Subject: Gantry robot for our loading cells

Hello,

We build loading cells for forges and heavy machine shops, about 20 a year. For these we need a floor-standing gantry robot with three straight axes. The cells are sold on price, so please aim at 90,000 euros ex works, without the control cabinet, which we supply.

It carries 3,000 kg, gripper included. The tool must reach 5.8 m along the cell and 1.9 m across, with its face anywhere from 0.8 m to 2.3 m above the floor. We need 450 mm/s in both level directions and 50 mm/s in lifting, and a load put back within 1 mm of its taught place. The supply is 380 V three-phase, and the motors may add up to 9 kW.

Our grippers have a 100 mm pilot, eight M20 screws on a 260 mm circle, and two 16 mm dowels on a 200 mm circle, 90 degrees apart. They need a signal cable and air at 10 bar.

The robot may cover 9 m by 5.5 m of floor, under a roof 7 m high. Load carriers 1.9 m tall drive in at both ends. Floors are up to 20 mm out of level. Everything goes in through ordinary hall doors: no piece longer than 4.5 m, no lift over 1,000 kg.

The halls are dusty and work two shifts, so nobody will grease the machine by hand every day. People enter the cell when it is stopped. If a brake or gear then fails, the load must not drop more than 30 mm. Operators stand at three corners, and each needs an emergency stop to EN ISO 13850.

Regards,
Head of Engineering

# The design

**Where three tonnes go**

I estimate the ram at 405 kg, the carriage at 405 kg and the bridge at 930 kg. A runway is worst off when the carriage stands at the end of its cross travel, 1,100 mm from the middle. With the runways 3,680 mm apart, the nearer one carries (1,840 + 1,100) / 3,680 = 80% of 3,810 kg, plus half the bridge: 34.4 kN. The lift drive holds 3,405 kg, or 33.4 kN. At peak motor force the drives brake with 8.8 kN across and 16.8 kN along.

**Runways that fit through a door**

A runway is 7.63 m long, so it comes in two halves that meet over a middle column. Four columns would be cheaper than six. But a 200 x 300 x 8 tube over one 3,650 mm bay bends 1.7 mm under 34.4 kN (FL³/48EI), and over double the span eight times that, 14 mm. I take six. The stress is 31.4 kN m / 634 cm³ = 50 MPa, with no help counted from the knee braces.

The rollers run 125 mm outside the beam's middle and twist it with 4.3 kN m. An I-beam is weak in torsion; the closed tube takes this at 5 MPa.

Cross ties join the runways at the ends only. Their undersides are 2,190 mm up, so the carriers pass. Each column has its strut on the outer side, out of the carriers' way. Base plates stand between nuts on M24 studs. These can go 28 mm down or 43 mm up, enough for the floors described.

**Rails that forgive a site-built frame**

Profile rails along X would need two runways, each bolted up from halves on site, to lie parallel within hundredths. I use flat hardened rails, 110 x 40, with 90 mm eccentric cam followers above and below. The front rail guides the bridge, gripped by side rollers. At the rear rail the side rollers are 47 mm across instead of 52, so the bridge floats 2.5 mm each way. Three lengths of rail make a runway, and the middle one bridges the beam's seam.

**The ram between two beams**

A single bridge beam would carry the ram on its flank and be twisted by the whole load. Two beams with the ram midway share it evenly. Each is a 100 x 200 x 10 tube: 18.7 kN x 3.68 m / 4 = 17.2 kN m, 66 MPa, and 3.5 mm of sag without its rail seat. Each of these beams is in one piece and ground in one set-up, so size 45 profile rails suit them.

The guide tower hangs in the 290 mm gap between the beams and is 259 mm wide.

**Lifting within 9 kW**

Three 2 kW travel motors leave 3 kW for the lift. Lifting 33.4 kN at 67 mm/s takes 2.2 kW, or 2.6 kW through gearing of 85% efficiency. A 160:1 reducer and a 16-tooth module 6 pinion give 38.2 kN, so the lift runs at 87% of its rating. The standing torque is 33.4 kN x 50.9 mm = 1,700 N m, on a reducer rated 2,800 N m.

A ball screw would also lift, but a catch would then need a separate bar to grip. A rack gives it something to bite on. The roof allows a one-piece ram, whose highest point is 5.62 m up, so I avoid the cost and play of a telescope.

**Travel drives**

The bridge has a motor on each runway. One motor with a cross shaft would be cheaper, but at the pinions' height the shaft would run through the tower's path. At 0.5 m/s² the bridge needs 4,740 kg x 0.5 = 2.4 kN of the 6.7 kN available, and the carriage 1.9 kN of 3.5 kN. Both axes use the same motor and module 3 rack. Jack screws set the backlash. The X pinions are set 0.4 mm high, because the loaded bridge tilts them toward their racks.

**A slim ram and a swinging load**

The ram is an 80 x 200 x 10 tube, weak along the runways. The bar that carries the rack and a stiffener opposite it, both 65 mm off the axis, add (3,000 + 2,500) x 65² = 23 million mm⁴ to the tube's 5 million. Even so, I estimate that a full load lowered all the way swings at 1.4 Hz and lags 6 mm on a normal ramp. The load therefore travels raised.

**When people walk in**

Each motor has a spring-applied brake. On the lift it gives 32 N m, three times the load's torque at the motor. For a broken gear there is a spring-loaded pawl on the lift's drive plate, with teeth of the rack's 20 mm pitch. It is designed for 70 kN, twice the load, and falls 1 s after a stop. A solenoid holds it off in work. Stop buttons stand at three corner columns: the drives brake first, and those for travel lose their torque 0.5 s later. The lift keeps its torque for 1.5 s, until the pawl has dropped, or a brake that fails to hold would let the load fall in between. A loss of power takes that torque away, so the pawl then falls after 0.3 s, when a sound brake has stopped the lift; any sooner, it could strike a moving rack. With 0.1 s for the brake to close, and 70 kg cm² for rotor and gearing, a full load on its way down stands after 0.22 s. Both figures are estimates, to be measured on the first robot.

**Steelwork for twenty a year**

Twenty robots don't pay for casting patterns. Frame, bridge, carriage and ram are sawn tube and laser-cut plate in S235 and S355, welded. That asks for flat plates, tubes with straight saw cuts, and separate seats wherever a rail or rack goes. The long beams are stress-relieved and straightened within 0.3 mm; then only 0.5 mm is ground off the seats. The rails' shoulders are welded strips, because our mill doesn't take the beams' length. Small precise pieces, such as roller blocks and the catch, are milled.

**Cables and grease**

Chains carry the cables along each axis. The X chain lies in a tray outside the rear runway, clear of the load. On the socket panel, power, feedback, signal and stop circuits each have their own connector size, so a power plug can't go into a signal socket. A pump feeds felt wheels at all four pinions and, through a distributor, the eight profile guide blocks.

**Assembly and service**

Columns are levelled first, then beams are laid on packers ground until the rail seats are flush. Rails, end carriages and bridge beams follow. The ram is run up into the carriage, and both are lowered together, about 600 kg. The ram's top then passes at about 6.2 m, which leaves little room for a hook: 0.8 m under your roof. Lifting gear that fits must be chosen first. The drives go in after that, and come out the same way. For service, a 40 mm pin locks the ram to the tower.

**Check against the brief**

- Payload 3,000 kg: static strength met by calculation for the beams, 66 MPa at most against 355 MPa yield, and for the lift drive, which has 13% in hand; guides, ram and welds are to be tested under a proof load. Life over two shifts isn't shown; to work out fatigue and wear we need your yearly number of lifts.
- Reach: met, 6,150 x 1,900 mm before the slow-down switches, so with nothing to spare across at speed; 6,390 x 2,140 mm at a creep. The tool face is 722 to 2,646 mm up.
- Speeds: lifting met, 67 mm/s. The level axes reach 556 and 533 mm/s only with the ram within 50 mm of its top, so with the tool face 2.6 m up. Between your 0.8 and 2.3 m the controller holds them to 100 mm/s: 450 mm/s is not met there, and a long move must begin with a lift. This stays open: ram and guides must be made stiffer and stronger, unless you agree to travel raised; your answer isn't in yet.
- Within 1 mm: to be tested. A lowered load must settle first.
- 380 V, 9 kW: met, exactly 9 kW for the four drive motors; the 20 W grease pump runs on the cabinet's 24 V.
- Gripper face, signal and air: met, with a 100 mm pilot, eight M20 on 260 mm, two 16 mm dowels on 200 mm, a signal socket and a 10 bar coupling.
- Floor and roof: met, 7.84 x 4.82 m and 5.62 m.
- Carriers 1.9 m tall: met, 2.19 m clear.
- Floor 20 mm out: met, 28 mm down and 43 mm up.
- Pieces and lifts: met, 3.92 m at most, with the X chain rolled up; the 600 kg is an estimate.
- Drop under 30 mm: not met yet, and to be tested. Geometry gives one pitch, 20 mm, if a pawl that stands tip on tip drops into the first gap in time; the catch's strength needs proof too. It doesn't act during travel, in the first second after a stop, nor in the first 0.3 s after a loss of power. If the brake fails just then, the load turns the gearing and gains speed at about 0.46 m/s²; on its way down it sinks 67 x 0.3 + 460 x 0.3² / 2 = 41 mm before the pawl falls, and the pawl meets a moving rack. The cell's guard must therefore keep people out until the pawl has dropped. A load caught without any fall already pulls double, 67 kN, so after 20 mm the catch's 70 kN is too little. Catch and mounting must be made stronger, for a blow still to be worked out together with the beams' spring. Their dip adds to the 20 mm, so the fall may have to be shortened too.
- Emergency stops: three fitted, each on its column's outer side; on the inner side, an operator outside would have to reach round the column. The two at the front sit above the struts, 1,550 mm up and 300 mm in from the floor plates' edge. Conformity with your cabinet is to be tested.
- Dust and greasing: no daily greasing, met; racks and profile guides are fed by the pump. The track rollers need a grease gun at planned service. That interval, and how long the pump's 0.8 litre lasts, are to be worked out. The X racks lie open with their teeth up, so dust is to be tested; covers for them aren't in the model yet.
- 90,000 euros: not costed; quotes for steelwork and bought parts must settle it. Stock tube, flat rails, a one-piece ram and shared travel motors serve it.

Two weak spots remain. Braking at the drives' peak force with a full load lowered would overload the carriage's guide blocks, so the emergency ramp must take its whole 0.5 s. And if both limit switches fail and a lowered full load runs into the buffers at full speed, the same blocks are overloaded. They must then be renewed and the deck checked. As these blocks carry the load, the controller holds both level axes to 100 mm/s unless the ram is within 50 mm of its top, so full speed down there takes a fault in the controller too. The hazard remains open until the blocks are made larger or your cabinet gets a safety-rated speed limit. Stopped dead from 100 mm/s, a load that swings at 1.4 Hz is braked at 0.1 x 2π x 1.4 = 0.9 m/s². The 0.5 s ramp from full speed brakes at 1.1 m/s², which the swing doubles to 2.2. Across, the ram is stiffer and the blow harder, but it stays below the ramp's up to 3.4 Hz; the load's frequency across has yet to be calculated.

**Not yet safe to stand beside**

The model that follows still lacks the stronger catch and mounting. That holds up its release.

design.py (build123d, millimetres) builds the pieces and their assembly, and ends with product, the parts list, where each made piece names the folder of its shop programs. Its other words: bodies: what moves as one, the first standing still; joins: how the copies of a body hold; joints: a tree, each at 0 in the pose drawn; stops: copies that meet at the end of a range; couples: gears, screws, belts and cables; springs: their two ends; cables: drawn only; order: each copy with the way it comes from, and how far; show: about six seconds of the product at work; stands: false if it is held, hung or bolted down; mounted: what a wall, door or bench holds; carries: the load of its use; yearly: how many are made in a year; spec: the ratings, loads, sizes and flows of such a product; drives: what moves each axis; tools: tool points with their payload; tolerances: datums, sizes and fits that matter, by piece. Part 1 of 5:

FILE: design.py
"""Three-axis gantry robot, 3,000 kg: two runways on six columns (X), a twin-beam bridge (Y) and a ram (Z), each driven by rack and pinion."""

from math import atan, atan2, cos, degrees, hypot, pi, radians, sin, tan
from types import SimpleNamespace

from build123d import *


# Lengths in mm. u runs along the runways from the ram's axis, v outward from a runway's centre line.
# Plates are (length, width, thickness), tubes (width, height, wall, corner radius), screws (thread, length).
# Cap screws are of class 12.9, hexagon bolts of 8.8; all but the earth, tray and jack screws go in with thread locker.
X, Y, Z = Vector(1, 0, 0), Vector(0, 1, 0), Vector(0, 0, 1)
LOW = (Align.CENTER, Align.CENTER, Align.MIN)
HIGH = (Align.CENTER, Align.CENTER, Align.MAX)
PAYLOAD = 3000  # kg
SKIM = 0.5  # ground off a face
# Runway beams, bridge beams and ram: the tube is pressed straight, and its seats, clamped true on the table, are stitch-welded on from both sides in turn.
# The weldment is stress-relieved and straightened until the seats lie within 0.3; then they are ground in one set-up, with the shoulders for the rails.
SHOULDER = (8, 4)  # a strip that is welded on a seat, because the mill doesn't take the beam's length
SLOT_PLAY = 0.04  # of a rail between two shoulders
LEAD_IN = 0.5
CORNER = 12  # radius of free plate corners
COPE = 15  # a rib's corner is cut back so far, to clear the weld under it
RIB_T = 10
PITCH = {4: 0.7, 6: 1, 8: 1.25, 10: 1.5, 12: 1.75, 16: 2, 20: 2.5, 24: 3}
CLEAR = {4: 4.5, 6: 6.6, 8: 9, 10: 11, 12: 13.5, 16: 17.5, 20: 22, 24: 26}
CAP_HEAD = {4: (7, 3), 6: (10, 5), 8: (13, 6), 10: (16, 8), 12: (18, 10), 16: (24, 14)}  # ISO 4762: head, key
SINK = {8: (14, 8.5), 10: (18, 11)}  # counterbores
HEXAGON = {8: (13, 5.3, 6.8), 10: (16, 6.4, 8.4), 12: (18, 7.5, 10.8), 16: (24, 10, 14.8), 20: (30, 12.5, 18), 24: (36, 15, 21.5)}  # ISO 4017, 4032: flats, head, nut
WASHER = {12: (13, 30, 6), 16: (17, 40, 6)}  # DIN 7349, thick enough to bridge a slot
DOWEL = (12, 35)  # a dowel that joins two pieces has its hole drilled and reamed through both at assembly, once they are set and screwed tight


def grid(a, b, x=0, y=0):
    """The corners of a rectangle a x b about (x, y)."""
    return [(x + i * a / 2, y + j * b / 2) for i in (-1, 1) for j in (-1, 1)]


def pair(a, y=0, x=0):
    return [(x - a / 2, y), (x + a / 2, y)]


def ring(d, count, first=0):
    return [(d / 2 * cos(radians(first + k * 360 / count)), d / 2 * sin(radians(first + k * 360 / count))) for k in range(count)]


def row(length, pitch, count):
    """Evenly spaced places, centred on a bar that starts at 0."""
    return [(length - pitch * (count - 1)) / 2 + k * pitch for k in range(count)]


# ---- Columns
BAY = 3650
SPAN = 3680  # between the runways
COLUMN = (200, 200, 6, 12)
FLOOR_PLATE = (540, 840, 25)
BASE_PLATE = (400, 700, 30)
BASE_OUT = 150  # both plates reach outward, under the strut
BASE_Z = 75
STUD = (24, 170)
STUDS = grid(345, 620, y=BASE_OUT)
ANCHOR_HOLE, ANCHORS = 22, grid(470, 770, y=BASE_OUT) + grid(470, 470, y=BASE_OUT)  # two beside each stud
FLOOR_WINDOW = (270, 620)  # for grout
VENT = 80
BASE_RIB_H, RIB_TOE, RIB_LAND = 230, 15, 10
STRUT = (76, 65, 4, 6)  # a pressed channel, because the saw can't mitre a tube at 75 degrees
STRUT_TOP, STRUT_LEAN = 1450, 15
HEAD_PLATE = (370, 370, 20)
LONG_HEAD = 770
HEAD_GUSSET = (75, 100)
LARGE_GUSSET, GUSSET_HOLE, GUSSET_HOLE_AT = (240, 320), 70, (62, 100)
PAD = (345, 160, 15)  # takes a brace or a tie
PAD_BOLT, PAD_BOLTS = (12, 25), grid(280, 120)
FLANGE_T = 12
PACKER, PACKER_FIT = (310, 340, 20), 1  # ground to fit, by about so much, until the seats of both beam halves are flush
PACKER_WINDOW = (200, 220)
HEAD_BOLT, HEAD_BOLTS = (20, 60), grid(220, 290)

# ---- Runways, braces and ties
BEAM = (200, 300, 8, 16)
BEAM_Z = 2640
BEAM_HALF, SEAM = 3805, 1
CAP_T = 10
BEAM_PAD = (350, 370, 20)
BEAM_RIB = (80, 210)
DIAPHRAGM_X, DIAPHRAGM_T = 120, 8
LIFT_HOLE, LIFT_HOLES = 50, (1560, 2256)
SPLICE = (210, 165, 10)
SPLICE_Z, SPLICE_SCREW, SPLICE_SCREWS = 2775, (8, 20), grid(160, 115)
BRACE = (70, 70, 4, 8)
BRACE_RUN, BRACE_RISE = 870, 1160
KNEE_PAD = (210, 160, 15)
KNEE_BOLTS = grid(160, 120)
TIE = (100, 150, 4, 8)
TIE_Z, TIE_PAST, TIE_CAP_T, TIE_GUSSET = 2265, 70, 6, (90, 90)
X_SEAT, X_SEAT_V = (3790, 70, 22), 55
FLAT_RAIL, FLAT_RAIL_V = (2530, 110, 40), 85  # three to a runway: the middle one bridges the seam, and each joint lies on one seat, against one shoulder
FLAT_RAIL_SCREW, FLAT_RAIL_SCREW_V, FLAT_RAIL_SINK = (16, 40), 60, (26, 20)
HALF_RAIL_HOLES = row(FLAT_RAIL[0] / 2, 290, 5)
RACK_SEAT, RACK_SEAT_V = (75, 20), -80  # height and thickness; its ground face
X_RACK_START, X_RACK_LENGTH, X_RACK_Z = -3390, 6600, 2994  # the pinion stays in mesh while a buffer gives all it can
X_FLAG, X_FLAG_X, X_FLAG_V = (35, 180, 60), 3395, -44  # the reference flag: width, height and its foot
STOP_FOOT, STOP_PAD_T, STOP_FOOT_X, STOP_V = (145, 90, 30), 20, 3730, -37  # each X and Y stop bears 25 kN: full load at full speed
STOP_SCREW, STOP_SCREWS = (12, 45), grid(100, 60)
STOP_POST, STOP_FACE = (265, 90, 25), 3720
STOP_GUSSET = (50, 185)
BUFFER, Z_BUFFER, X_BUFFER_Z = (80, 80, 12, 18), (80, 40, 12, 18), 3205  # diameter, height, stud, stud's length

BASE_TOP = BASE_Z + BASE_PLATE[2]
HEAD_Z = BEAM_Z - (BEAM_PAD[2] - SKIM) - (PACKER[2] - PACKER_FIT) - HEAD_PLATE[2]
COLUMN_FACE = COLUMN[0] / 2
BEAM_TOP = BEAM_Z + BEAM[1]
SEAM_PAD_X = SEAM + BEAM_PAD[0] / 2
BRACE_X = COLUMN_FACE + PAD[2] + FLANGE_T
BRACE_Z = BEAM_Z - KNEE_PAD[2] - FLANGE_T - BRACE_RISE
BRACE_LENGTH, BRACE_ANGLE = hypot(BRACE_RUN, BRACE_RISE), degrees(atan2(BRACE_RISE, BRACE_RUN))
STRUT_LENGTH = (STRUT_TOP - BASE_TOP) / cos(radians(STRUT_LEAN))
TIE_LENGTH = SPAN + 2 * TIE_PAST
FLAT_RAIL_Z = BEAM_TOP + X_SEAT[2] - SKIM
FLAT_RAIL_IN, FLAT_RAIL_OUT = FLAT_RAIL_V - FLAT_RAIL[1] / 2, FLAT_RAIL_V + FLAT_RAIL[1] / 2
X_SEAT_LANDS = [(FLAT_RAIL_IN - X_SEAT_V, X_SEAT[1] / 2)]
STOP_Z = BEAM_TOP + STOP_PAD_T + STOP_FOOT[2]

# ---- Drives. Racks
HELIX, PRESSURE_ANGLE, BACKLASH = 19.528, 20, 0.3  # at this helix the pitch along a rack is 10/3 modules
FLANK = atan(tan(radians(PRESSURE_ANGLE)) / cos(radians(HELIX)))  # the pressure angle in the plane of the wheel
RACK_LENGTH, RACK_HOLE_PITCH = 1000, 125  # each length is screwed on, set to its rail and to pitch with gauges, and then pinned at both ends; a pinion runs from one to the next
MOTOR_RPM, REDUCER_GAP = 2000, 0.5
# X and Y ramp at 0.5 m/s2 with limited jerk. The loaded axes have 6 and 10 times their rotors' inertia; the full load rings at 4 Hz raised and 1.4 Hz lowered,
# so it is carried raised, and the jerk time follows the ram's height. Unless the ram is within 50 of its top, X and Y are held to 100 mm/s.
SMALL = SimpleNamespace(  # X: 2 kW motor with flange 130, reducer of size 120
    module=3, teeth=25, rack=29, rack_h=29, short=600, rack_hole=9, rack_sink=(15, 9), rack_screw=(8, 35), rack_pin=(8, 40), pin_end=35,
    hub=(52, 48), shaft=32, shaft_end=2, washer=(45, 8), end_screw=(12, 25), felt_teeth=17, felt_angle=0, axle=(8, 12, 18),
    plate_z=40, plate_t=20, pilot=(90, 10), body=120, length=200, adapter=70, screw=(8, 25), screws=ring(108, 4, 45), sunk=SINK[8][1],
    bearing=(45, 75, 20), bearing_zs=(0, 30), input_bearing=(40, 68, 15), gear_room=96, sun=20, stages=2, ratio=15, efficiency=0.94,
    flange=130, motor_pilot=110, motor_shaft=(22, 55, 8), motor_screw=(8, 25), motor_screws=ring(145, 4, 45), motor_length=190,
    stator=(116, 86, 72), brake=(103, 34), front_bearing=(30, 62, 16), rear_bearing=(20, 47, 14), torque=9.5, peak=2.5)
FLAT = SimpleNamespace(**vars(SMALL) | dict(  # Y: the same motor and rack; a flat reducer of size 216, whose nose reaches down through the deck
    teeth=40, felt_teeth=13, plate_z=89, pilot=(100, 55), body=216, length=185, adapter=80, screws=ring(190, 4, 45), bearing_zs=(-44, 10), gear_room=160, sun=40, ratio=25))
LARGE = SimpleNamespace(  # Z: 3 kW motor with flange 180, reducer of size 190, which holds 1,700 N m and 36 kN across its shaft
    module=6, teeth=16, rack=59, rack_h=49, short=600, rack_hole=20, rack_sink=(26, 17), rack_screw=(16, 65), rack_pin=(16, 80), pin_end=37.5,
    hub=(80, 62), shaft=55, shaft_end=18, washer=(62, 8), end_screw=(12, 25), felt_teeth=12, felt_angle=240, axle=(12, 20, 28),
    plate_z=76, plate_t=30, pilot=(140, 20), body=190, length=340, adapter=90, screw=(10, 50), screws=ring(165, 12, 15), sunk=0,
    bearing=(75, 115, 25), bearing_zs=(0, 90), input_bearing=(60, 95, 18), gear_room=160, sun=30, stages=3, ratio=160, efficiency=0.85,
    flange=180, motor_pilot=114.3, motor_shaft=(35, 70, 10), motor_screw=(12, 30), motor_screws=ring(200, 4, 45), motor_length=230,
    stator=(156, 96, 90), brake=(148, 50), front_bearing=(40, 80, 18), rear_bearing=(30, 62, 16), torque=14.3, peak=1.6)
for drive in (SMALL, FLAT, LARGE):
    drive.pitch = drive.module * 10 / 3
    drive.radius = drive.teeth * drive.pitch / (2 * pi)
    drive.axis = drive.rack_h - drive.module + drive.radius  # from the rack's back
    drive.felt_distance = (drive.teeth + drive.felt_teeth) * drive.pitch / (2 * pi)
    drive.felt_at = ring(2 * drive.felt_distance, 1, drive.felt_angle)
    drive.flange_z = drive.plate_z + drive.plate_t
    drive.motor_z = drive.flange_z + drive.length
    drive.force = drive.torque * drive.ratio * drive.efficiency / drive.radius * 1000
    drive.speed = MOTOR_RPM / 60 / drive.ratio * drive.teeth * drive.pitch
PINION_OFF = 1  # a pinion runs so far off the rack's seat, and stands so far past its shaft's end
PILOT_PLAY, RUN_PLAY = 0.04, 0.04  # off the diameter
KEY, KEY_DEPTHS, KEY_Z = (40, 10, 8), (5, 3.3), 25  # DIN 6885 A; depth in the shaft and in the hub
SPLINE = (17, 3, 0.5)  # teeth and depth of the Z pinion's spline, which is centred by its flanks, and its room at tips and roots
FLAT_FOOT = (224, 35)  # the Y reducer's output housing: diameter and height
FLAT_STEPS = ((180, 25), (220, 60), (190, 80))  # its motor flange: each step's diameter, and its top above the ring gear
TIE_BOLT, TIE_BOLTS = 6, ring(206, 8, 22.5)
SEAL_T, SEAL_SQUEEZE, WALL, AXLE_HEAD = 8, 0.6, 8, 5
MOTOR_FLANGE_T, ENCODER_CAP, ENCODER = 12, (92, 30), (50, 18)
SOCKET = (10, 20, 60)  # a motor's sockets: length of thread, stand-off from the case, place from the motor's end
POWER_THREAD, FEEDBACK_THREAD, SIGNAL_THREAD, STOP_THREAD = 23, 17, 16, 12
MOTOR_THREADS = (FEEDBACK_THREAD, POWER_THREAD)
PLUG_WALL, PLUG_LENGTH, PLUG_DEPTH = 1.5, 50, 11
X_PLATE, X_PLATE_SLOT, X_PLATE_BOLT, X_PLATE_BOLTS = (300, 120), (60, 15), (12, 40), grid(250, 32)  # lifted out of mesh, the drive draws out inward
Y_PLATE, Y_PLATE_SLOT, Y_PLATE_BOLT, Y_PLATE_BOLTS = (244, 230), (21, 15), (12, 50), grid(196, 168)  # pushed out of mesh, the drive lifts off the deck
JACK_SCREW, JACK_BLOCK, JACK_GAPS = (10, 80), (40, 28, 20), (15, 40)  # the gaps are those to the Y and the Z drive plate
JACK_HOLE_Y = 10

# ---- Bridge
X_POSE, X_PINION_U = -2790, -90
X_MESH_LIFT = 0.4  # each X pinion is set so much higher, because the loaded bridge bends and tilts it toward its rack
END_DECK, END_DECK_V, END_DECK_Z = (830, 375, 20), 27.5, 3130
LAND_PAST = 3  # the welded end carriage is stress-relieved, and ground under the roller blocks and the beams' feet, and so far round them
FACE_T, FACE_V, FACE_TOP, FACE_CROWN, FACE_SHOULDER = 15, 125, 3375, 245, 365
FACE_SLOT, FACE_SLOT_Z = (70, 25), 3270
FACE_RIB, FACE_RIB_US = (70, 215), (142, 240)
SLANT_RIB_U, SLANT_RIB_LEAN = 85, 11
STRIKER, STRIKER_LENGTH = (100, 100, 10, 15), 235
APRON = (800, 125, 12)
APRON_WINDOWS, WINDOW_R = ((-105, 3062, 50, 85), (175, 3060, 150, 52)), 18  # u, z, width, height
HANGER = (100, 50, 25)
ROLLER_US = (-358, 38, 358)
ROLLER = (90, 35, 30, 63)  # cam follower NUKRE 90: diameter, width, stud, stud's length
ECCENTRIC = (35, 29, 1.5)  # its collar, the collar's length and its throw, which sets each roller to the rail
STUD_SOCKET, STUD_NIPPLE = (14, 10), (6, 3)  # at both ends of the stud: the outer socket turns and holds it while its nut is locked, and has a grease nipple in its floor
ROLLER_NUT = (46, 24, 1.5)  # flats, height, pitch
# The front rail is the master: side rollers outside and guide rollers inside grip it. Those at the rear rail are smaller, so that the bridge floats there.
SIDE_ROLLER, SIDE_PIN, PULL_THREAD = (52, 24, 20), (20, 80), 10  # yoke roller NUTR 20 52, on a pull dowel that the lower stud shuts in
FLOAT_ROLLER = 47  # 2.5 free each way; beyond that, at a Y stop, the rear runway takes its share
GUIDE_STUD = (20, 41, 1.5, 20)  # cam follower NUKR 52: stud, its length, pitch, length of the plain shank
GUIDE_BLOCK, GUIDE_US = (125, 60, 50), (-310, 310)
ROLLER_RACE, SIDE_RACE, ROLLER_COLLAR = 66, 38, 4  # diameters of the roller sets; thickness of the collars beside them
ROLLER_PLAY, SIDE_PLAY = 0.03, 0.05  # as set; the side play by shifting a block under its screws
ROLLER_BLOCK, ROLLER_BLOCK_V = (90, 50), 146
ROLLER_SINK, ROLLER_WINDOW = (72, 15), (74, 25.4, 10.5)
ROLLER_SCREW, ROLLER_SCREW_PITCH = (16, 40), 50
GIRDER, GIRDER_U, GIRDER_LENGTH = (100, 200, 10, 15), 195, 3920
GIRDER_HOLE, GIRDER_HOLE_Y = 50, 1620  # the front drive's cables run inside the right beam
FOOT = (190, 220, 20)  # dowelled to the deck once the bridge is square
FOOT_SCREW, FOOT_SCREWS, FOOT_DOWELS = (16, 40), grid(144, 150), pair(144)
Y_SEAT = (X_SEAT[0], 100, 22)
RAIL_45 = SimpleNamespace(w=45, h=38, waist=33, pitch=52.5, count=61, length=3200, screw=(12, 40), sink=(20, 17),  # roller guide with long blocks
                          top=60, gap=8, flange=(120, 22), body=86, over_caps=187, steel=140, holes=grid(80, 100), block_screw=(12, 40))
Y_RAIL_U, Y_RAIL_START = 220, -1480
Y_RACK_U, Y_RACK_START, Y_RACK_LENGTH = -174, -1025, 2600
Y_STOP, Y_STOP_TOE, Y_STOP_FOOT, Y_STOP_SCREWS, Y_STOP_SCREW = (115, 125, 30), 50, 25, (-35, 95), (12, 45)
BUFFER_PAD, Y_BUFFER_Z = (80, 80, 20), 3475  # one behind each Y buffer, and one where it strikes

END_DECK_TOP = END_DECK_Z + END_DECK[2]
FOOT_Z = END_DECK_TOP - SKIM
GIRDER_Z = FOOT_Z + FOOT[2] - SKIM
GIRDER_TOP = GIRDER_Z + GIRDER[1]
Y_RAIL_Z = GIRDER_TOP + Y_SEAT[2] - SKIM
X_AXIS_Z = X_RACK_Z + SMALL.axis + X_MESH_LIFT
X_STROKE = STOP_FACE - BUFFER[1] - END_DECK[0] / 2  # each way from the middle
ROLLER_Z = FLAT_RAIL_Z + FLAT_RAIL[2] / 2
ROLLER_OFFSET = FLAT_RAIL[2] / 2 + ROLLER[0] / 2 + ROLLER_PLAY
ROLLER_BLOCK_TOP = END_DECK_Z + SKIM - ROLLER_Z
SIDE_ROLLER_IN = FLAT_RAIL_OUT + SIDE_ROLLER[0] / 2 + SIDE_PLAY - ROLLER_BLOCK_V
GUIDE_V = FLAT_RAIL_IN - SIDE_ROLLER[0] / 2 - SIDE_PLAY
APRON_V = GUIDE_V - (GUIDE_BLOCK[2] + APRON[2]) / 2
SIDE_PIN_Y = -ROLLER_OFFSET + ECCENTRIC[0] / 2 + 0.5
SIDE_BORE_END = SIDE_PIN_Y + SIDE_PIN[1] - 0.8  # the pin's chamfered end stops in the drill's point
ROLLER_SCREWS = [spot for u in ROLLER_US for spot in pair(ROLLER_SCREW_PITCH, ROLLER_BLOCK_V + ROLLER_BLOCK[1] / 2, u)]
HANGER_US = [X_PINION_U + u for u, _ in X_PLATE_BOLTS[::2]]
X_JACK_AT = (X_PINION_U + 10, RACK_SEAT_V - SMALL.plate_z - SMALL.plate_t / 2)

# ---- Carriage
Y_POSE, Y_STROKE = -800, 1100
DECK = (580, 1120, 30)
CHAIN_WINDOW = (74, 205)  # the Z chain hangs through the deck
Y_BLOCK_YS, BLOCK_DOWEL_PITCH, BLOCK_DOWEL_OUT = (-122, 460), 70, 15  # the front blocks stand beside the tower; each left block lies against two dowels
Y_DRIVE_Y, Y_DRIVE_OPENING, Y_DRIVE_SHIFT = 285, (148, 180, 40), (4, 20)  # for pinion and felt wheel: its sides and radius; its middle from the pinion's axis
# Deck, tower sides and tower back are one weldment. It is stress-relieved; then the deck's faces, the floors of the Z blocks' slots (to the size over
# the ram's blocks), their rear walls (in line) and the seat of the Z drive plate are ground square to each other, and all threads and dowel holes are made.
TOWER_T, TOWER_BACK_T, TOWER_YS, TOWER_Z = 30, 20, (-55, 125), (2950, 3545)  # the sides' front and back edge; their ends
TOWER_KNEE_Z, LEDGE_H, LEDGE_RELIEF, SLING_HOLE_AT = 3080, 40, 6, (-110, 3400)  # above the X motors each side reaches forward, and ends in a ledge under the Z drive plate
BLOCK_SLOT, BLOCK_PLAY = 4, 1  # the depth of the slot for a side's two blocks, which lie against its rear wall
PUSH_BAR, PUSH_SCREW = (100, 25, 20), (8, 30)  # a bar is welded in front of each block; its set screws press the block against that wall
PUSH_SCREWS = [(x, 11) for x in row(0, 24, 4)]
LANDING_T, LANDING_SCREW, LANDING_SCREW_YS = 20, (8, 35), (48, 78)  # a pad for each Z buffer, on the ends of the sides
LANDING = [(58, -44), (130, -44), (130, 92), (92, 92), (92, 28), (72, 28), (58, 14)]  # its corners; it is notched for seat and rail
LOCK_PIN, LOCK_HEAD, LOCK_HOLE, LOCK_Z = (40, 280), (55, 8), 41, 3135  # for service it goes through tower and ram, at the top, middle or bottom of the stroke
LOCK_PARK = (-20, 460)  # meanwhile it hangs in the deck
SKIRT, SKIRT_SCREW, SKIRT_SCREW_YS = (1000, 110, 15), (12, 35), (-460, -380, -190, 0, 190, 350, 460)
Z_AXIS_Z = 3500
Z_PLATE_HEAD, Z_PLATE_FOOT, Z_PLATE_DROPS = 196, 276, (60, 100, 290)  # its widths; neck, shoulders and sole under the axis
Z_PLATE_BOLT, Z_PLATE_BOLT_ZS, Z_PLATE_SLOT = (16, 65), (3245, 3310, 3375), (24, 18)
# The safety catch, rated 70 kN, is on the back of the Z drive plate. A spring pushes its pawl into the rack, and a solenoid holds it off
CATCH, PAWL = (74, 120, 70), (62, 58, 60)  # housing and pawl; their lengths are from the middle of their slanted ends
CATCH_PLAY = 0.2  # of the pawl in its slot, which the drive plate covers
PAWL_ANGLE, PAWL_LIFT, PAWL_PLAY = 25, 3, 2  # it slides down more steeply than the flanks, so the load draws it in; held so far off; its teeth are so much thinner
PAWL_GAPS, PAWL_ROOT_R = 5, 2  # the lowest gap is open to the side, where a sliver of a tooth would stand
PAWL_DROP = 225  # its middle tooth under the pinion's axis, engaged: a gap of the rack lies there
CATCH_SCREW, CATCH_SCREWS = (12, 50), [(-58, 47), (-38, 47), (-58, -47), (-18, -47)]  # along and across the slide
CATCH_DOWEL, CATCH_DOWELS, DOWEL_GRIP = (16, 60), pair(40, -44, -18), 0.03  # in the lower wall, which bears the load; they are so much over their holes
PAWL_SPRING = SimpleNamespace(wire=1, outer=16, coils=6, free=42, fitted=CATCH[0] - PAWL[0])  # 15 N held off, 7 N engaged
SOLENOID, SOLENOID_FLANGE, SOLENOID_SCREW, SOLENOID_SCREWS = (50, 62), (88, 52, 6), (6, 16), pair(74)  # diameter, and length with the flange
PLUNGER, PLUNGER_ROD, PLUNGER_THREAD, SOLENOID_GLAND = (22, 30), 12, (8, 12), (10, 30, 40)  # the gland: diameter, reach, place
# The grease pump stands on a narrow foot. Its parts, each as (u from the reservoir's axis, width or diameter, top)
PUMP_AT, PUMP_FOOT, PUMP_SCREW, PUMP_DEPTH = (217, -460), (60, 145, 10), (8, 25), 40
PUMP_STEM, PUMP_HEAD, RESERVOIR, PUMP_LID = (-27, 50, 58), (0, 96, 72), (0, 94, 210), (0, 96, 230)
PUMP_MOTOR, PUMP_NECK, PUMP_CAP = (-18, 60, 320), (-18, 40, 332), (-18, 54, 375)
PUMP_BLOCK, PUMP_BOX = (-62, 28, 180), (28, 30, 315)  # the outlet block beside the reservoir, and the terminal box beside the motor
PUMP_SCREWS, PUMP_OUTLET_ZS = [(PUMP_STEM[0], y) for y in (-62, 62)], row(PUMP_STEM[2] + PUMP_BLOCK[2], 22, 5)
DISTRIBUTOR, DISTRIBUTOR_AT, DISTRIBUTOR_SCREW, DISTRIBUTOR_SCREWS = (60, 70, 24), (-45, 3345), (6, 35), pair(40)  # on the tower's back, at (u, z)
DISTRIBUTOR_PORTS, TOWER_GREASE_HOLES = row(0, 15, 4), pair(160, 3215)  # four outlets up, to the Y blocks, and four down, to the Z blocks
FITTING = (6, 5, 10, 16, 3)  # thread, its length, flats, height, bore

# ---- Ram, as drawn
RAM, RAM_Z, RAM_TOP = (80, 200, 10, 15), 2875, 5575
RAM_HOLE, RAM_HOLES = 48, row(RAM_TOP - RAM_Z, 200, 12)  # down the middle of its back
RAM_LOCK_HOLE, LOCK_Y = 45, -15  # through its sides
RAM_CABLE_HOLE, RAM_CABLE_Y, RAM_CABLE_Z = 40, 25, 5500  # the tool's lines run behind the lock pin
PROP_BLOCK = (50, 20, 25)  # a sling round the ram bears under it until the Z drive is in; it stays above the pinion while the buffers give all they can
RAM_CAP, RAM_CAP_Y, RAM_CAP_EAR = (280, 280, 20), -25, (120, 115)  # the ear reaches back over the chain
RAM_PLUG_T, CAP_SCREW, CAP_SCREWS = 20, (12, 35), grid(36, 130)
RAM_FOOT = (280, 220, 20)
RAIL_35 = SimpleNamespace(w=34, h=30.2, waist=25, pitch=40, count=66, length=2660, screw=(8, 30), sink=(14, 12),  # roller guide; a stop puts 110 kN on a block
                          top=48, gap=6.5, flange=(100, 18), body=70, over_caps=151.5, steel=106.5, holes=grid(62, 82), block_screw=(10, 35))
Z_SEAT, Z_RAIL_Y, Z_RAIL_START = (RAIL_35.length, 60, 16), 50, 2895  # at either stop the rails stand 40 or more past the blocks
Z_BLOCK_ZS = (3027, 3465)  # the upper blocks' screws lie above and below the deck
WING, WING_Y = (2600, 50, 60), -47
STIFFENER = (WING[0], 50, 50)  # opposite the wing; with it the ram bears an X stop at 190 MPa
Z_RACK_U = RAM[0] / 2 + WING[1]
Z_BUFFERS = pair(200, -6)
MOUNT_SCREW, MOUNT_SCREWS, MOUNT_DOWELS = (16, 40), grid(200, 170), pair(230, 50)
NECK, NECK_LENGTH = (120, 120, 8, 12), 165
MOUNT_GUSSET, MOUNT_GUSSET_PITCH, TOOL_GUSSET = (80, 70), 50, (90, 95)  # the mount tapers to a waist, and flares out again
TOOL_FLANGE, TOOL_PILOT, TOOL_SCREW = (300, 300, 30), 100, 20  # tool face: pilot 100 H7, 8 x M20 on a circle of 260, two dowels of 16 on one side, so that a tool fits one way
TOOL_SCREWS, TOOL_DOWEL, TOOL_DOWELS, ACCESS_HOLE = ring(260, 8, 22.5), 16, ring(200, 4, 45)[:2], 25
TOOL_SOCKET_Z, TOOL_SOCKET_PITCH = 2790, 60

DECK_Z = Y_RAIL_Z + RAIL_45.top
DECK_TOP = DECK_Z + DECK[2] - 2 * SKIM
Y_PINION_U = Y_RACK_U + FLAT.axis
Z_RAIL_U = RAM[0] / 2 + Z_SEAT[2] - SKIM
Z_SEAT_LANDS = [(-(RAIL_35.w + SLOT_PLAY) / 2, (RAIL_35.w + SLOT_PLAY) / 2)]
TOWER_U = Z_RAIL_U + RAIL_35.top - BLOCK_SLOT
TOWER_OUT = TOWER_U + TOWER_T
TOWER_FLOOR = TOWER_T - BLOCK_SLOT  # a side's thickness under the blocks
PUSH_BAR_Y = Z_RAIL_Y - RAIL_35.flange[0] / 2 - PUSH_SCREW[1] + PUSH_BAR[2]
TOWER_SCREW_U, TOWER_BACK_Y = TOWER_OUT - TOWER_FLOOR / 2, TOWER_YS[1] + TOWER_BACK_T
Z_RACK_Y, Z_RACK_START = WING_Y - WING[2] + SKIM, RAM_TOP - WING[0]
Z_PINION_U = Z_RACK_U - LARGE.axis
Z_PLATE_Y = Z_RACK_Y - LARGE.plate_z
Z_PLATE_BOLTS = [spot for z in Z_PLATE_BOLT_ZS for spot in pair(2 * TOWER_OUT - TOWER_T, z - Z_AXIS_Z, -Z_PINION_U)]
Y_DRIVE_BOLTS = [(Y_PINION_U + b, Y_DRIVE_Y + a) for a, b in Y_PLATE_BOLTS]
Y_BLOCK_SCREWS = [(u + b, y + a) for u in (-Y_RAIL_U, Y_RAIL_U) for y in Y_BLOCK_YS for a, b in RAIL_45.holes]
BLOCK_DOWELS = [((RAIL_45.flange[0] + DOWEL[0]) / 2 - Y_RAIL_U, y + a) for y in Y_BLOCK_YS for a, _ in pair(BLOCK_DOWEL_PITCH)]
PAWL_REACH = 2 * LARGE.module + PAWL_LIFT
PAWL_STROKE, PAWL_TIP = PAWL_REACH / cos(radians(PAWL_ANGLE)), LARGE.radius - LARGE.module - PAWL_LIFT
CATCH_DROP = PAWL_DROP - PAWL_REACH * tan(radians(PAWL_ANGLE)) - (LARGE.plate_z - (PAWL[2] + CATCH_PLAY + LARGE.rack) / 2) * tan(radians(HELIX))
CATCH_ON_PLATE = Pos(PAWL_TIP, -CATCH_DROP) * Rot(0, 0, -PAWL_ANGLE)
Y_STOP_Y = DECK[1] / 2 + Y_STROKE + BUFFER[1] + 2 * BUFFER_PAD[2]
Z_UP, Z_DOWN = TOWER_Z[0] - LANDING_T - Z_BUFFER[1] - RAM_Z, RAM_TOP - BUFFER[1] - LANDING_T - TOWER_Z[1]
MOUNT_T = RAM_FOOT[2] - SKIM  # of ram foot and mount plate, whose faces are ground after welding
MOUNT_Z = RAM_Z - 2 * MOUNT_T
TOOL_Z = MOUNT_Z - NECK_LENGTH - TOOL_FLANGE[2] + SKIM

# ---- Cable chains, switches and boxes
LINK_PLATE, LINK_BAR, LINK_FLOOR, LINK_PIN, COMB_TOOTH = 4, 5, 8, 12, 6
X_CHAIN = SimpleNamespace(inside=104, h=64, r=125, pitch=80, links=82, moving=4, holes=80, lids=0.3)
Y_CHAIN = SimpleNamespace(inside=72, h=50, r=125, pitch=100, links=21, moving=3, holes=48, lids=0.92)
Z_CHAIN = SimpleNamespace(inside=50, h=40, r=75, pitch=60, links=33, moving=7, holes=26, lids=1)  # its lids overlap, and close its outside
for chain in (X_CHAIN, Y_CHAIN, Z_CHAIN):
    chain.height = 2 * chain.r + chain.h
    chain.run_end, chain.bend_end = chain.links * chain.pitch, chain.moving * chain.pitch  # the middles of the two end links, from the bend
X_CHAIN_AT, Y_CHAIN_AT, Z_CHAIN_AT = (-380, 300, 2660), (337, 60, 3262), (108, 180, 3440)  # where each run enters its bend
TRAY_T, TRAY_R, TRAY_SCREW, ARM_SCREW = 2, 2.5, (6, 10), (6, 12)
X_TRAY, X_TRAY_COUNT, X_TRAY_START, X_TRAY_ARMS, X_TRAY_SCREWS = (1200, 174, 40), 6, -3650, (450, 850), 140
Y_TRAY, Y_TRAY_COUNT, Y_TRAY_START, Y_TRAY_ARMS, Y_TRAY_SCREWS = (900, 144, 30), 3, -1250, (200, 700), 108
TRAY_ARM_H = 90  # the leg that is welded on
ARM_W, ARM_T, ARM_R, ARM_PAST = 80, 6, 10, 52  # the bent arms that carry the trays and move the chains
Y_ARM_U = 270
MAST, MAST_LENGTH = (60, 60, 6), 410
LUG = (60, 190, 6)
SWITCH = (18, 85, 1)  # M18 x 1 inductive switch; of each three, the first is the reference and the others are the limits
SWITCH_NUT, SWITCH_GAP = (24, 4), 4
# On X and Y both limit switches meet one long flag at each end. The first brakes the axis to a creep, 150 before the buffers (at peak force it
# needs 80); the second stops it, 30 before them. Both stay on the flag through the buffers' stroke.
SLOW_TRIP, LIMIT_PITCH, LONG_FLAG, FLAG = 150, 120, (220, 30, 20), (80, 30, 10)
X_REFERENCE_US, X_SWITCH_Z, LEAD_HOLE, LEAD_HOLES = (-225, 225), 3108, 25, pair(150, 106)  # the X reference switch goes to either end
SWITCH_BRACKET, SWITCH_BRACKET_Z = (170, 45, 10), 3015
Y_LIMITS_Y = 100  # the middle of the two limit switches; all three stand between the right blocks
Y_SWITCH_U, Y_SWITCH_YS, Y_FLAG_TOP = 266, (0, Y_LIMITS_Y - LIMIT_PITCH / 2, Y_LIMITS_Y + LIMIT_PITCH / 2), Y_RAIL_Z + 5
Z_SWITCH_U, Z_SWITCH_ZS, Z_TRIP = 10, (3190, 3240, 3290), 10  # a Z limit trips so far before the buffers meet
HUB, HUB_SCREW, HUB_SCREWS = (54, 170, 24), (4, 30), [(0, -76), (0, 76)]  # junction box for eight switches
HUB_PORTS = [(x, y) for y in (-48, -16, 16, 48) for x in (-14, 14)]
X_HUB_PORTS = [HUB_PORTS[k] for k in (0, 2, 1)]
X_HUB_AT, Y_HUB_AT = (0, -15), (178, 14)
M12_PLUG = (15, 35, 12, 9)  # grip, its height, thread, its length
GREASE_HOLE, DECK_HOLES = 22, [(35, 440), (160, 115)]  # for the Y felt wheel's line; for the distributor's line and the Z switches' leads
Z_PLATE_HOLES = [*ring(260, 1, LARGE.felt_angle), (-75, -212)]  # for the Z felt wheel's line; for the solenoid's lead
DUCT, DUCT_Z = (180, 180, 4, 8), (1580, 2330)
PANEL, PANEL_PITCH = (220, 180, 6), 42  # room for a spanner and for fingers round each plug
PANEL_FRAME, PANEL_WINDOW, PANEL_SCREW, PANEL_SCREWS = (220, 210, 10), 160, (6, 16), grid(200, 120)  # the panel comes off, to be wired from behind
PANEL_GRID = [(i * PANEL_PITCH / 2, j * PANEL_PITCH / 2) for j in (-3, -1, 1, 3) for i in (-3, -1, 1, 3)]
PANEL_SOCKETS, PANEL_EARTH = PANEL_GRID[:15], (0, -106)
PANEL_SOCKET = (20, 1.5, 8, 26, 24)  # M20 x 1.5 stub and its length, the body and its length
COUPLING_PLATE, COUPLING_AT = (175, 90), (340, 1600, END_DECK_Z)  # here the cables of the X chain end in sockets, and those of the Y chain begin
STOP_BOX, STOP_BOX_Z, STOP_BOX_WALL = (68, 27, 53), 1680, 2.5  # side, height of base and of lid
STOP_MOUNT, STOP_MOUNT_LENGTH, STOP_MOUNT_Z = (80, 80, 4, 8), 100, 1550  # a further stop button outside each front end column, above its strut
STOP_BOX_SCREW, STOP_BOX_SCREWS, STOP_BOX_ENTRY = (4, 8), [(-20, -27), (20, 27)], 12
STOP_BUTTON = (29.5, 11, 40, 19, 39)  # collar and its height, head and its height, rise above the lid
GROMMET_WALL, GROMMET_LIP, GROMMET_BARB, DUCT_GROMMET_DEPTH, GROMMET_SLIT = 2, 3, 0.8, 25, 0.3
EARTH_SCREW, EARTH_WASHER = (6, 16), (6.1, 9.9, 1.6)  # DIN 7980
CONTACT_WASHER = (6.1, 14, 1.3)  # each lug lies on a toothed washer, on a patch that is masked from the paint
RING_TERMINAL_BARE_HOLE = 6.4  # hole in the palm
RING_TERMINAL_BARE_B = 10  # palm width
RING_TERMINAL_BARE_T = 1.7  # palm thickness
RING_TERMINAL_BARE_L = 23  # length overall
RING_TERMINAL_BARE_TUBE = 5.5  # tube diameter
RING_TERMINAL_BARE_INNER = 3.8  # tube bore
RING_TERMINAL_BARE_BARREL = 8  # tube length for the crimp
HEAD_EARTHS, PAD_EARTHS, BRIDGE_EARTHS = [(60, 160), (-60, 160)], [(0, -150), (0, 150)], [(310, -90), (382, -125)]
DECK_EARTHS, CAP_EARTH = [(40, 525), (40, 498)], (40, Z_CHAIN_AT[1] + Z_CHAIN.h / 2)

# ---- Cables, hose and grease lines, as (diameter, finish)
POWER, Z_POWER, FEEDBACK = (12, "orange rubber"), (14, "orange rubber"), (8, "green rubber")
TRUNK, SIGNAL, LEAD, AIR, GREASE = (9, "grey rubber"), (8, "grey rubber"), (5, "black rubber"), (10, "blue plastic"), (4, "white plastic")
EARTH = (5, "#9fc131 plastic")
HARNESS = {  # six lanes across the X chain, each with an upper and a lower cable, and their sockets in the panel
    "rear x": ((FEEDBACK, 12), (POWER, 11)), "front x": ((POWER, 10), (FEEDBACK, 9)), "trunks": ((TRUNK, 7), (TRUNK, 8)),
    "z": ((Z_POWER, 6), (FEEDBACK, 4)), "tool": ((SIGNAL, 3), (AIR, 0)), "y": ((POWER, 2), (FEEDBACK, 1))}
STOP_SOCKETS = (5, 13, 14)  # for the buttons on the duct, at the front left and at the front right
COUPLED = [(name, k) for name in ("trunks", "z", "tool", "y") for k in (0, 1)][1:]  # the cables that go on to the carriage
CABLE_BEND, LANE, STRAIGHT = 50, 16, 30  # radius; distance between the cables of a bundle; free length where a lead leaves its part
RISER_V, INSIDE_V, Y_RISER_Y, GREASE_U = 165, -90, 1490, 80  # on the bridge
BEHIND_MAST, OVER_MAST, BESIDE_HUB, BESIDE_REDUCER, LEAD_Z = 490, 3985, 222, 112, 3570  # on the carriage
PUMP_LINES_U, PUMP_LINES_Y, TOWER_LINES_Z, TOWER_LINES_AT = 238, -330, 3412, (45, 230)
WINDOW_U, WINDOW_Z = APRON_WINDOWS[1][:2]
GIRDER_FLOOR, UNDER_DECK, OVER_DECK = GIRDER_Z + 45, END_DECK_Z - 20, END_DECK_TOP + 100
PUMP_LINES_Z = DECK_TOP + 24


# ---- Features that many pieces share
def holes(d, spots, plane=Plane.XY):
    with Locations(plane), Locations(*spots):
        Hole(d / 2)


def blind_holes(d, depth, spots, plane, pitch=None):
    """Tapped holes under a face, each drilled three pitches deeper."""
    pitch = pitch or PITCH[d]
    pockets(d, depth, spots, plane)
    pockets(d - pitch, depth + 3 * pitch, spots, plane)


def pockets(d, depth, spots, plane):
    with Locations(plane), Locations(*spots):
        Cylinder(d / 2, depth, align=HIGH, mode=Mode.SUBTRACT)


def sunk_holes(d, spots, plane):
    """For cap screws whose heads lie under this face."""
    holes(CLEAR[d], spots, plane)
    pockets(*SINK[d], spots, plane)


def disc(d, z0, z1, mode=Mode.ADD):
    with Locations((0, 0, z0)):
        Cylinder(d / 2, z1 - z0, align=LOW, mode=mode)


def rounded(a, b, r=CORNER, x=0, y=0):
    with BuildSketch() as outline:
        with Locations((x, y)):
            RectangleRounded(a, b, r)
    return outline.sketch


def shape(*corners):
    with BuildSketch() as outline:
        Polygon(*corners, align=None)
    return outline.sketch


def gusset(along, up, toe=RIB_TOE, cope=COPE):
    """A rib for an inside corner at the origin."""
    return shape((cope, 0), (along, 0), (along, toe), (toe, up), (0, up), (0, cope))


def tube(size):
    """A hollow section about the x axis."""
    w, h, wall, r = size
    with BuildSketch(Plane.YZ) as section:
        RectangleRounded(w, h, r)
        RectangleRounded(w - 2 * wall, h - 2 * wall, r - wall, mode=Mode.SUBTRACT)
    return section.sketch


def channel(w, h, t, r):
    """A bent U along x: its floor lies on z = 0."""
    with BuildSketch(Plane.YZ) as section:
        with Locations((0, h)):
            RectangleRounded(w, 2 * h, r + t)
            RectangleRounded(w - 2 * t, 2 * (h - t), r, mode=Mode.SUBTRACT)
            Rectangle(w, h, align=(Align.CENTER, Align.MIN), mode=Mode.SUBTRACT)
    return section.sketch


def bent_angle(reach, h):
    """A bent L along x: its floor lies on z = 0 and reaches toward +y from the upright leg."""
    with BuildSketch(Plane.YZ) as section:
        with Locations((reach, h)):
            RectangleRounded(2 * reach, 2 * h, ARM_R + ARM_T)
            RectangleRounded(2 * (reach - ARM_T), 2 * (h - ARM_T), ARM_R, mode=Mode.SUBTRACT)
        Rectangle(reach, h, align=Align.MIN, mode=Mode.INTERSECT)
    return section.sketch


# ---- Columns
def make_floor_plate():
    with BuildPart() as plate:
        extrude(rounded(*FLOOR_PLATE[:2], y=BASE_OUT), FLOOR_PLATE[2])
        extrude(rounded(*FLOOR_WINDOW, 6 * CORNER, y=BASE_OUT), FLOOR_PLATE[2], mode=Mode.SUBTRACT)
        holes(ANCHOR_HOLE, ANCHORS)
        holes(STUD[0], STUDS)
    return plate.part


def make_base_plate():
    with BuildPart() as plate:
        extrude(rounded(*BASE_PLATE[:2], y=BASE_OUT), BASE_PLATE[2])
        holes(CLEAR[STUD[0]], STUDS)
        holes(VENT, [(0, 0)])
    return plate.part


def make_column():
    with BuildPart() as column:
        extrude(tube(COLUMN), HEAD_Z - BASE_TOP)
    return column.part


def make_base_rib():
    inner, outer = BASE_OUT - BASE_PLATE[1] / 2 + RIB_LAND, BASE_OUT + BASE_PLATE[1] / 2 - RIB_LAND
    top = COLUMN_FACE - COLUMN[3]
    with BuildPart() as rib:
        extrude(shape((inner, 0), (outer, 0), (outer, RIB_TOE), (top, BASE_RIB_H), (-top, BASE_RIB_H), (inner, RIB_TOE)), RIB_T)
    return rib.part


def make_base_gusset():
    with BuildPart() as rib:
        extrude(gusset(BASE_PLATE[0] / 2 - COLUMN_FACE - RIB_T, BASE_RIB_H - RIB_TOE), RIB_T)
    return rib.part


def make_strut():
    w, h, t, r = STRUT
    slope, lip = tan(radians(STRUT_LEAN)), r + t
    with BuildPart() as strut:
        extrude(channel(*STRUT), STRUT_LENGTH)
        with BuildSketch(Plane.XZ):  # the flanges are cut to the column and to the base plate
            Polygon((0, 0), (STRUT_LENGTH, 0), (STRUT_LENGTH, lip), (STRUT_LENGTH - (h - lip) * slope, h), ((h - lip) / slope, h), (0, lip), align=None)
        extrude(amount=w, both=True, mode=Mode.INTERSECT)
    return strut.part


def make_head_plate():
    with BuildPart() as plate:
        extrude(rounded(*HEAD_PLATE[:2]), HEAD_PLATE[2])
        holes(HEAD_BOLT[0], HEAD_BOLTS)
        holes(EARTH_SCREW[0], HEAD_EARTHS)
        holes(VENT, [(0, 0)])
    return plate.part


def make_long_head_plate():
    with BuildPart() as plate:
        extrude(rounded(LONG_HEAD, HEAD_PLATE[1]), HEAD_PLATE[2])
        holes(HEAD_BOLT[0], [(x + end * SEAM_PAD_X, y) for end in (-1, 1) for x, y in HEAD_BOLTS])
        holes(VENT, [(0, 0)])
    return plate.part


def make_head_gusset():
    with BuildPart() as rib:
        extrude(gusset(*HEAD_GUSSET, toe=RIB_LAND), RIB_T)
    return rib.part


def make_large_gusset():
    with BuildPart() as rib:
        extrude(gusset(*LARGE_GUSSET, toe=RIB_LAND), RIB_T)
        holes(GUSSET_HOLE, [GUSSET_HOLE_AT])
    return rib.part


def make_column_pad():
    with BuildPart() as pad:
        extrude(rounded(*PAD[:2]), PAD[2])
        holes(PAD_BOLT[0], PAD_BOLTS)
    return pad.part


def make_packer():
    with BuildPart() as packer:
        extrude(rounded(*PACKER[:2]), PACKER[2] - PACKER_FIT)
        extrude(rounded(*PACKER_WINDOW, 2 * CORNER), PACKER[2], mode=Mode.SUBTRACT)
        holes(CLEAR[HEAD_BOLT[0]], HEAD_BOLTS)
    return packer.part


# ---- Runways, braces and ties
def make_runway_beam():
    middle = BEAM_Z + BEAM[1] / 2
    with BuildPart() as beam:
        extrude(tube(BEAM), BEAM_HALF - SEAM)
        holes(LIFT_HOLE, [(x - SEAM, 0) for x in LIFT_HOLES], Plane.XZ)
        holes(SPLICE_SCREW[0], [(x - SEAM, SPLICE_Z + z - middle) for x, z in SPLICE_SCREWS if x > 0], Plane.XZ)
    return beam.part


def make_beam_cap():
    with BuildPart() as cap:
        extrude(rounded(*BEAM[:2], BEAM[3]), CAP_T)
    return cap.part


def make_diaphragm():
    with BuildPart() as plate:
        extrude(rounded(BEAM[0] - 2 * BEAM[2], BEAM[1] - 2 * BEAM[2] - 1, 2 * BEAM[3]), DIAPHRAGM_T)
        holes(VENT, [(0, 0)])
    return plate.part


def make_beam_pad():
    """Its ground sole is on top; the beam's seats are ground to a height from there."""
    with BuildPart() as pad:
        extrude(rounded(*BEAM_PAD[:2], CORNER / 2), BEAM_PAD[2] - SKIM)
        holes(CLEAR[HEAD_BOLT[0]], HEAD_BOLTS)
        holes(EARTH_SCREW[0], PAD_EARTHS)
    return pad.part


def make_beam_rib():
    with BuildPart() as rib:
        extrude(gusset(*BEAM_RIB), RIB_T)
    return rib.part


def make_knee_pad():
    with BuildPart() as pad:
        extrude(rounded(*KNEE_PAD[:2]), KNEE_PAD[2])
        holes(PAD_BOLT[0], KNEE_BOLTS)
    return pad.part


def make_splice_plate():
    with BuildPart() as plate:
        extrude(rounded(*SPLICE[:2]), SPLICE[2])
        holes(CLEAR[SPLICE_SCREW[0]], SPLICE_SCREWS)
    return plate.part


def make_brace():
    lean = radians(BRACE_ANGLE)
    with BuildPart() as brace:
        extrude(tube(BRACE), BRACE_LENGTH + BRACE[0], both=True)
        split(bisect_by=Plane((0, 0, 0), z_dir=(cos(lean), -sin(lean), 0)))
        split(bisect_by=Plane((BRACE_LENGTH, 0, 0), z_dir=(-sin(lean), -cos(lean), 0)))
    return brace.part


def make_flange():
    with BuildPart() as flange:
        extrude(rounded(*PAD[:2]), FLANGE_T)
        holes(CLEAR[PAD_BOLT[0]], PAD_BOLTS)
    return flange.part


def make_knee_flange():
    with BuildPart() as flange:
        extrude(rounded(*KNEE_PAD[:2]), FLANGE_T)
        holes(CLEAR[PAD_BOLT[0]], KNEE_BOLTS)
        holes(CLEAR[PAD_BOLT[0]], [(0, 0)])  # vents the brace
    return flange.part


def make_tie():
    with BuildPart() as tie:
        extrude(tube(TIE), TIE_LENGTH)
        holes(CLEAR[6], [(TIE_LENGTH / 2, 0)])  # vent
    return tie.part


def make_tie_cap():
    with BuildPart() as cap:
        extrude(rounded(*TIE[:2], TIE[3]), TIE_CAP_T)
    return cap.part


def make_tie_gusset():
    with BuildPart() as rib:
        extrude(gusset(*TIE_GUSSET, toe=RIB_LAND), RIB_T)
    return rib.part


def bar(length, w, t, lands=None):
    """Flat bar along x from 0. Its top is ground: all over, or on these lands, given as (from y, to y)."""
    Box(length, w, t, align=(Align.MIN, Align.CENTER, Align.MIN))
    cut_lands(length, t, SKIM, lands or [(-w / 2, w / 2)])


def cut_lands(length, top, depth, lands):
    for low, high in lands:
        with Locations((0, low, top - depth)):
            Box(length, high - low, depth, align=Align.MIN, mode=Mode.SUBTRACT)

def shoulder(length):
    """About its middle; the ground side, toward the rail, is on y = 0."""
    with BuildPart() as strip:
        Box(length, SHOULDER[0] - SKIM, SHOULDER[1], align=(Align.CENTER, Align.MIN, Align.MIN))
    return strip.part


def make_rail_shoulder():
    return shoulder(X_SEAT[0])


def make_z_shoulder():
    return shoulder(Z_SEAT[0])


def flat_rail_holes(halves):
    return [k * FLAT_RAIL[0] / 2 + x for k in range(halves) for x in HALF_RAIL_HOLES]


def rack_ends(length):
    """Where the lengths of a run of racks begin and end; the last one is short."""
    ends = [*range(0, length, RACK_LENGTH), length]
    return list(zip(ends, ends[1:]))


def rack_holes(start, length):
    return [start + a + x for a, b in rack_ends(length) for x in row(b - a, RACK_HOLE_PITCH, (b - a) // RACK_HOLE_PITCH)]


def rack_pins(drive, start, length):
    return [start + x for a, b in rack_ends(length) for x in (a + drive.pin_end, b - drive.pin_end)]


def make_rail_seat():
    """Carries a rail and a half; its +y is outward."""
    with BuildPart() as seat:
        bar(*X_SEAT, X_SEAT_LANDS)
        holes(FLAT_RAIL_SCREW[0], [(x - (1.5 * FLAT_RAIL[0] - X_SEAT[0]) / 2, FLAT_RAIL_SCREW_V - X_SEAT_V) for x in flat_rail_holes(3)])
    return seat.part


def rack_seat(side, end):
    """The upright bar for the X rack, on that beam half. It runs from the seam, with the rack's face up."""
    length = abs(X_RACK_START + X_RACK_LENGTH * (end > 0)) - SEAM
    across = side * end * (X_RACK_Z + SMALL.rack_hole - BEAM_TOP - RACK_SEAT[0] / 2)
    on_seat = lambda places: [(end * x - SEAM, across) for x in places if end * x > 0]
    with BuildPart() as seat:
        bar(length, *RACK_SEAT)
        holes(SMALL.rack_screw[0], on_seat(rack_holes(X_RACK_START, X_RACK_LENGTH)))
        holes(SMALL.rack_pin[0], on_seat(rack_pins(SMALL, X_RACK_START, X_RACK_LENGTH)))
    return seat.part


def make_front_left_rack_seat():
    return rack_seat(-1, -1)


def make_front_right_rack_seat():
    return rack_seat(-1, 1)


def make_rear_left_rack_seat():
    return rack_seat(1, -1)


def make_rear_right_rack_seat():
    return rack_seat(1, 1)


def make_x_flag():
    w, h, foot = X_FLAG
    with BuildPart() as flag:
        extrude(bent_angle(foot, h), w / 2, both=True)
    return flag.part


def make_stop_pad():
    with BuildPart() as pad:
        extrude(rounded(*STOP_FOOT[:2], CORNER / 2), STOP_PAD_T)
        holes(STOP_SCREW[0], STOP_SCREWS)
    return pad.part


def make_stop_foot():
    with BuildPart() as foot:
        extrude(rounded(*STOP_FOOT[:2], CORNER / 2), STOP_FOOT[2])
        holes(CLEAR[STOP_SCREW[0]], STOP_SCREWS)
    return foot.part


def make_stop_post():
    with BuildPart() as post:
        Box(*STOP_POST, align=(Align.MIN, Align.CENTER, Align.MIN))
        fillet(post.edges().filter_by(Axis.Z).group_by(Axis.X)[-1], 2 * CORNER)
        holes(BUFFER[2], [(X_BUFFER_Z - STOP_Z, 0)])
    return post.part


def make_stop_gusset():
    with BuildPart() as rib:
        extrude(gusset(*STOP_GUSSET, toe=RIB_LAND), STOP_POST[2])
    return rib.part


# ---- Bridge
def end_deck_lands(side):
    """Each as (face, from (x, y), to (x, y)): over the roller blocks, and under each beam's foot."""
    inner, outer = (v for v, _ in pair(END_DECK[1], x=END_DECK_V))
    half = FOOT[0] / 2 + LAND_PAST
    lands = [(-1, (-END_DECK[0] / 2, END_DECK[0] / 2), (ROLLER_BLOCK_V - LAND_PAST, outer))]
    lands += [(1, (u - half, u + half), (inner, FOOT[1] / 2 + LAND_PAST)) for u in (-GIRDER_U, GIRDER_U)]
    return [(face, *zip(us, sorted(side * v for v in vs))) for face, us, vs in lands]


def end_deck(side):
    """side is -1 for the front one, which carries the junction box."""
    t, outward = END_DECK[2], lambda spots: [(u, side * v) for u, v in spots]
    with BuildPart() as deck:
        extrude(rounded(*END_DECK[:2], CORNER / 2, y=side * END_DECK_V), t)
        for face, (x0, y0), (x1, y1) in end_deck_lands(side):
            with Locations((x0, y0, (t - SKIM) * (face > 0))):
                Box(x1 - x0, y1 - y0, SKIM, align=Align.MIN, mode=Mode.SUBTRACT)
        holes(CLEAR[ROLLER_SCREW[0]], outward(ROLLER_SCREWS))
        for u in (-GIRDER_U, GIRDER_U):
            holes(FOOT_SCREW[0], [(u + a, b) for a, b in FOOT_SCREWS])
            holes(DOWEL[0], [(u + a, b) for a, b in FOOT_DOWELS])
        holes(JACK_SCREW[0], outward([X_JACK_AT]))
        if side < 0:
            holes(HUB_SCREW[0], outward([(X_HUB_AT[0] + a, X_HUB_AT[1] + b) for a, b in HUB_SCREWS]))
            holes(LEAD_HOLE, outward(LEAD_HOLES))
        else:
            holes(EARTH_SCREW[0], BRIDGE_EARTHS)
    return deck.part


def make_front_end_deck():
    return end_deck(-1)


def make_rear_end_deck():
    return end_deck(1)


def make_face_plate():
    half, top = END_DECK[0] / 2, FACE_TOP - END_DECK_TOP
    side = [(half, 0), (half, STRIKER[1]), (FACE_SHOULDER, STRIKER[1]), (FACE_CROWN, top)]
    with BuildPart() as plate:
        with BuildSketch():
            Polygon(*side, *[(-u, z) for u, z in side[::-1]], align=None)
            with Locations(*pair(2 * GIRDER_U, FACE_SLOT_Z - END_DECK_TOP)):
                SlotOverall(*FACE_SLOT, rotation=90, mode=Mode.SUBTRACT)
        extrude(amount=FACE_T)
    return plate.part


def make_face_rib():
    with BuildPart() as rib:
        extrude(gusset(*FACE_RIB), RIB_T)
    return rib.part


def make_striker():
    with BuildPart() as striker:
        extrude(tube(STRIKER), STRIKER_LENGTH)
    return striker.part


def make_apron():
    with BuildPart() as apron:
        Box(*APRON, align=(Align.CENTER, Align.MAX, Align.MIN))
        for u, z, w, h in APRON_WINDOWS:
            extrude(rounded(w, h, WINDOW_R, u, z - END_DECK_Z), APRON[2], mode=Mode.SUBTRACT)
        holes(SWITCH[0], [(u, X_SWITCH_Z - END_DECK_Z) for u in X_REFERENCE_US])
    return apron.part


def make_hanger():
    """x runs down from the deck; the ground face, for the drive plate, is on top."""
    with BuildPart() as hanger:
        bar(*HANGER)
        holes(X_PLATE_BOLT[0], [(END_DECK_Z - X_AXIS_Z + b, 0) for _, b in X_PLATE_BOLTS[:2]])
    return hanger.part


def make_guide_block():
    """x runs down from the deck. A guide roller's stud sits in the reamed mouth of the thread."""
    d, length, pitch, _ = GUIDE_STUD
    with BuildPart() as block:
        Box(*GUIDE_BLOCK, align=(Align.MIN, Align.CENTER, Align.MIN))
        blind_holes(d, length + 2 * pitch, [(0, 0)], Plane((GUIDE_BLOCK[0], 0, GUIDE_BLOCK[2] / 2), z_dir=X), pitch)
    return block.part


def limit_holes():
    """From the apron's outer face; the switches look down on the runway's centre line."""
    return pair(LIMIT_PITCH, -APRON_V - APRON[2] / 2)


def make_switch_bracket():
    with BuildPart() as bracket:
        Box(*SWITCH_BRACKET, align=(Align.CENTER, Align.MIN, Align.MIN))
        holes(SWITCH[0], limit_holes())
    return bracket.part


def make_roller_block():
    """Lies with its rail side on z = 0; y is up, from the rail's middle."""
    w, t = ROLLER_BLOCK
    studs = [(0, -ROLLER_OFFSET), (0, ROLLER_OFFSET)]
    with BuildPart() as block:
        with BuildSketch():
            with Locations(studs[0]):
                Rectangle(w, ROLLER_BLOCK_TOP + ROLLER_OFFSET, align=(Align.CENTER, Align.MIN))
                Circle(w / 2)
            RectangleRounded(*ROLLER_WINDOW, mode=Mode.SUBTRACT)
        extrude(amount=t)
        with Locations(Plane.XY.offset(t)), Locations(*studs):
            CounterBoreHole(ECCENTRIC[0] / 2, ROLLER_SINK[0] / 2, ROLLER_SINK[1])
        chamfer(block.faces().sort_by(Axis.Z)[0].edges().filter_by(lambda edge: edge.is_closed), LEAD_IN)
        with Locations(Plane((0, SIDE_BORE_END, SIDE_ROLLER_IN), z_dir=-Y)):
            Cylinder(SIDE_PIN[0] / 2, 2 * ROLLER_BLOCK_TOP, align=LOW, mode=Mode.SUBTRACT)
            Cone(0, (SIDE_PIN[0] - LEAD_IN) / 2, 0.3 * (SIDE_PIN[0] - LEAD_IN), align=HIGH, mode=Mode.SUBTRACT)  # the drill's point
        blind_holes(ROLLER_SCREW[0], 1.5 * ROLLER_SCREW[0], pair(ROLLER_SCREW_PITCH), Plane((0, ROLLER_BLOCK_TOP, t / 2), X, Y))
    return block.part


def make_girder():
    with BuildPart() as girder:
        extrude(tube(GIRDER), GIRDER_LENGTH / 2, both=True)
        with Locations(*[(x, 0, 0) for x in (-GIRDER_HOLE_Y, GIRDER_HOLE_Y)]):
            Cylinder(GIRDER_HOLE / 2, GIRDER[1], align=HIGH, mode=Mode.SUBTRACT)
    return girder.part


def make_girder_foot():
    with BuildPart() as foot:
        extrude(rounded(*FOOT[:2]), FOOT[2] - SKIM)
        holes(CLEAR[FOOT_SCREW[0]], FOOT_SCREWS)
        holes(DOWEL[0], FOOT_DOWELS)
    return foot.part


def y_seat_lands(side):
    """Each rail has its shoulder on the inner side; on the left, the rack lies beyond it."""
    rail = sorted((side * (GIRDER_U + RAIL_45.w / 2 - Y_RAIL_U), -side * Y_SEAT[1] / 2))
    return [rail] + [(-Y_SEAT[1] / 2, -GIRDER_U - Y_RACK_U)] * (side < 0)
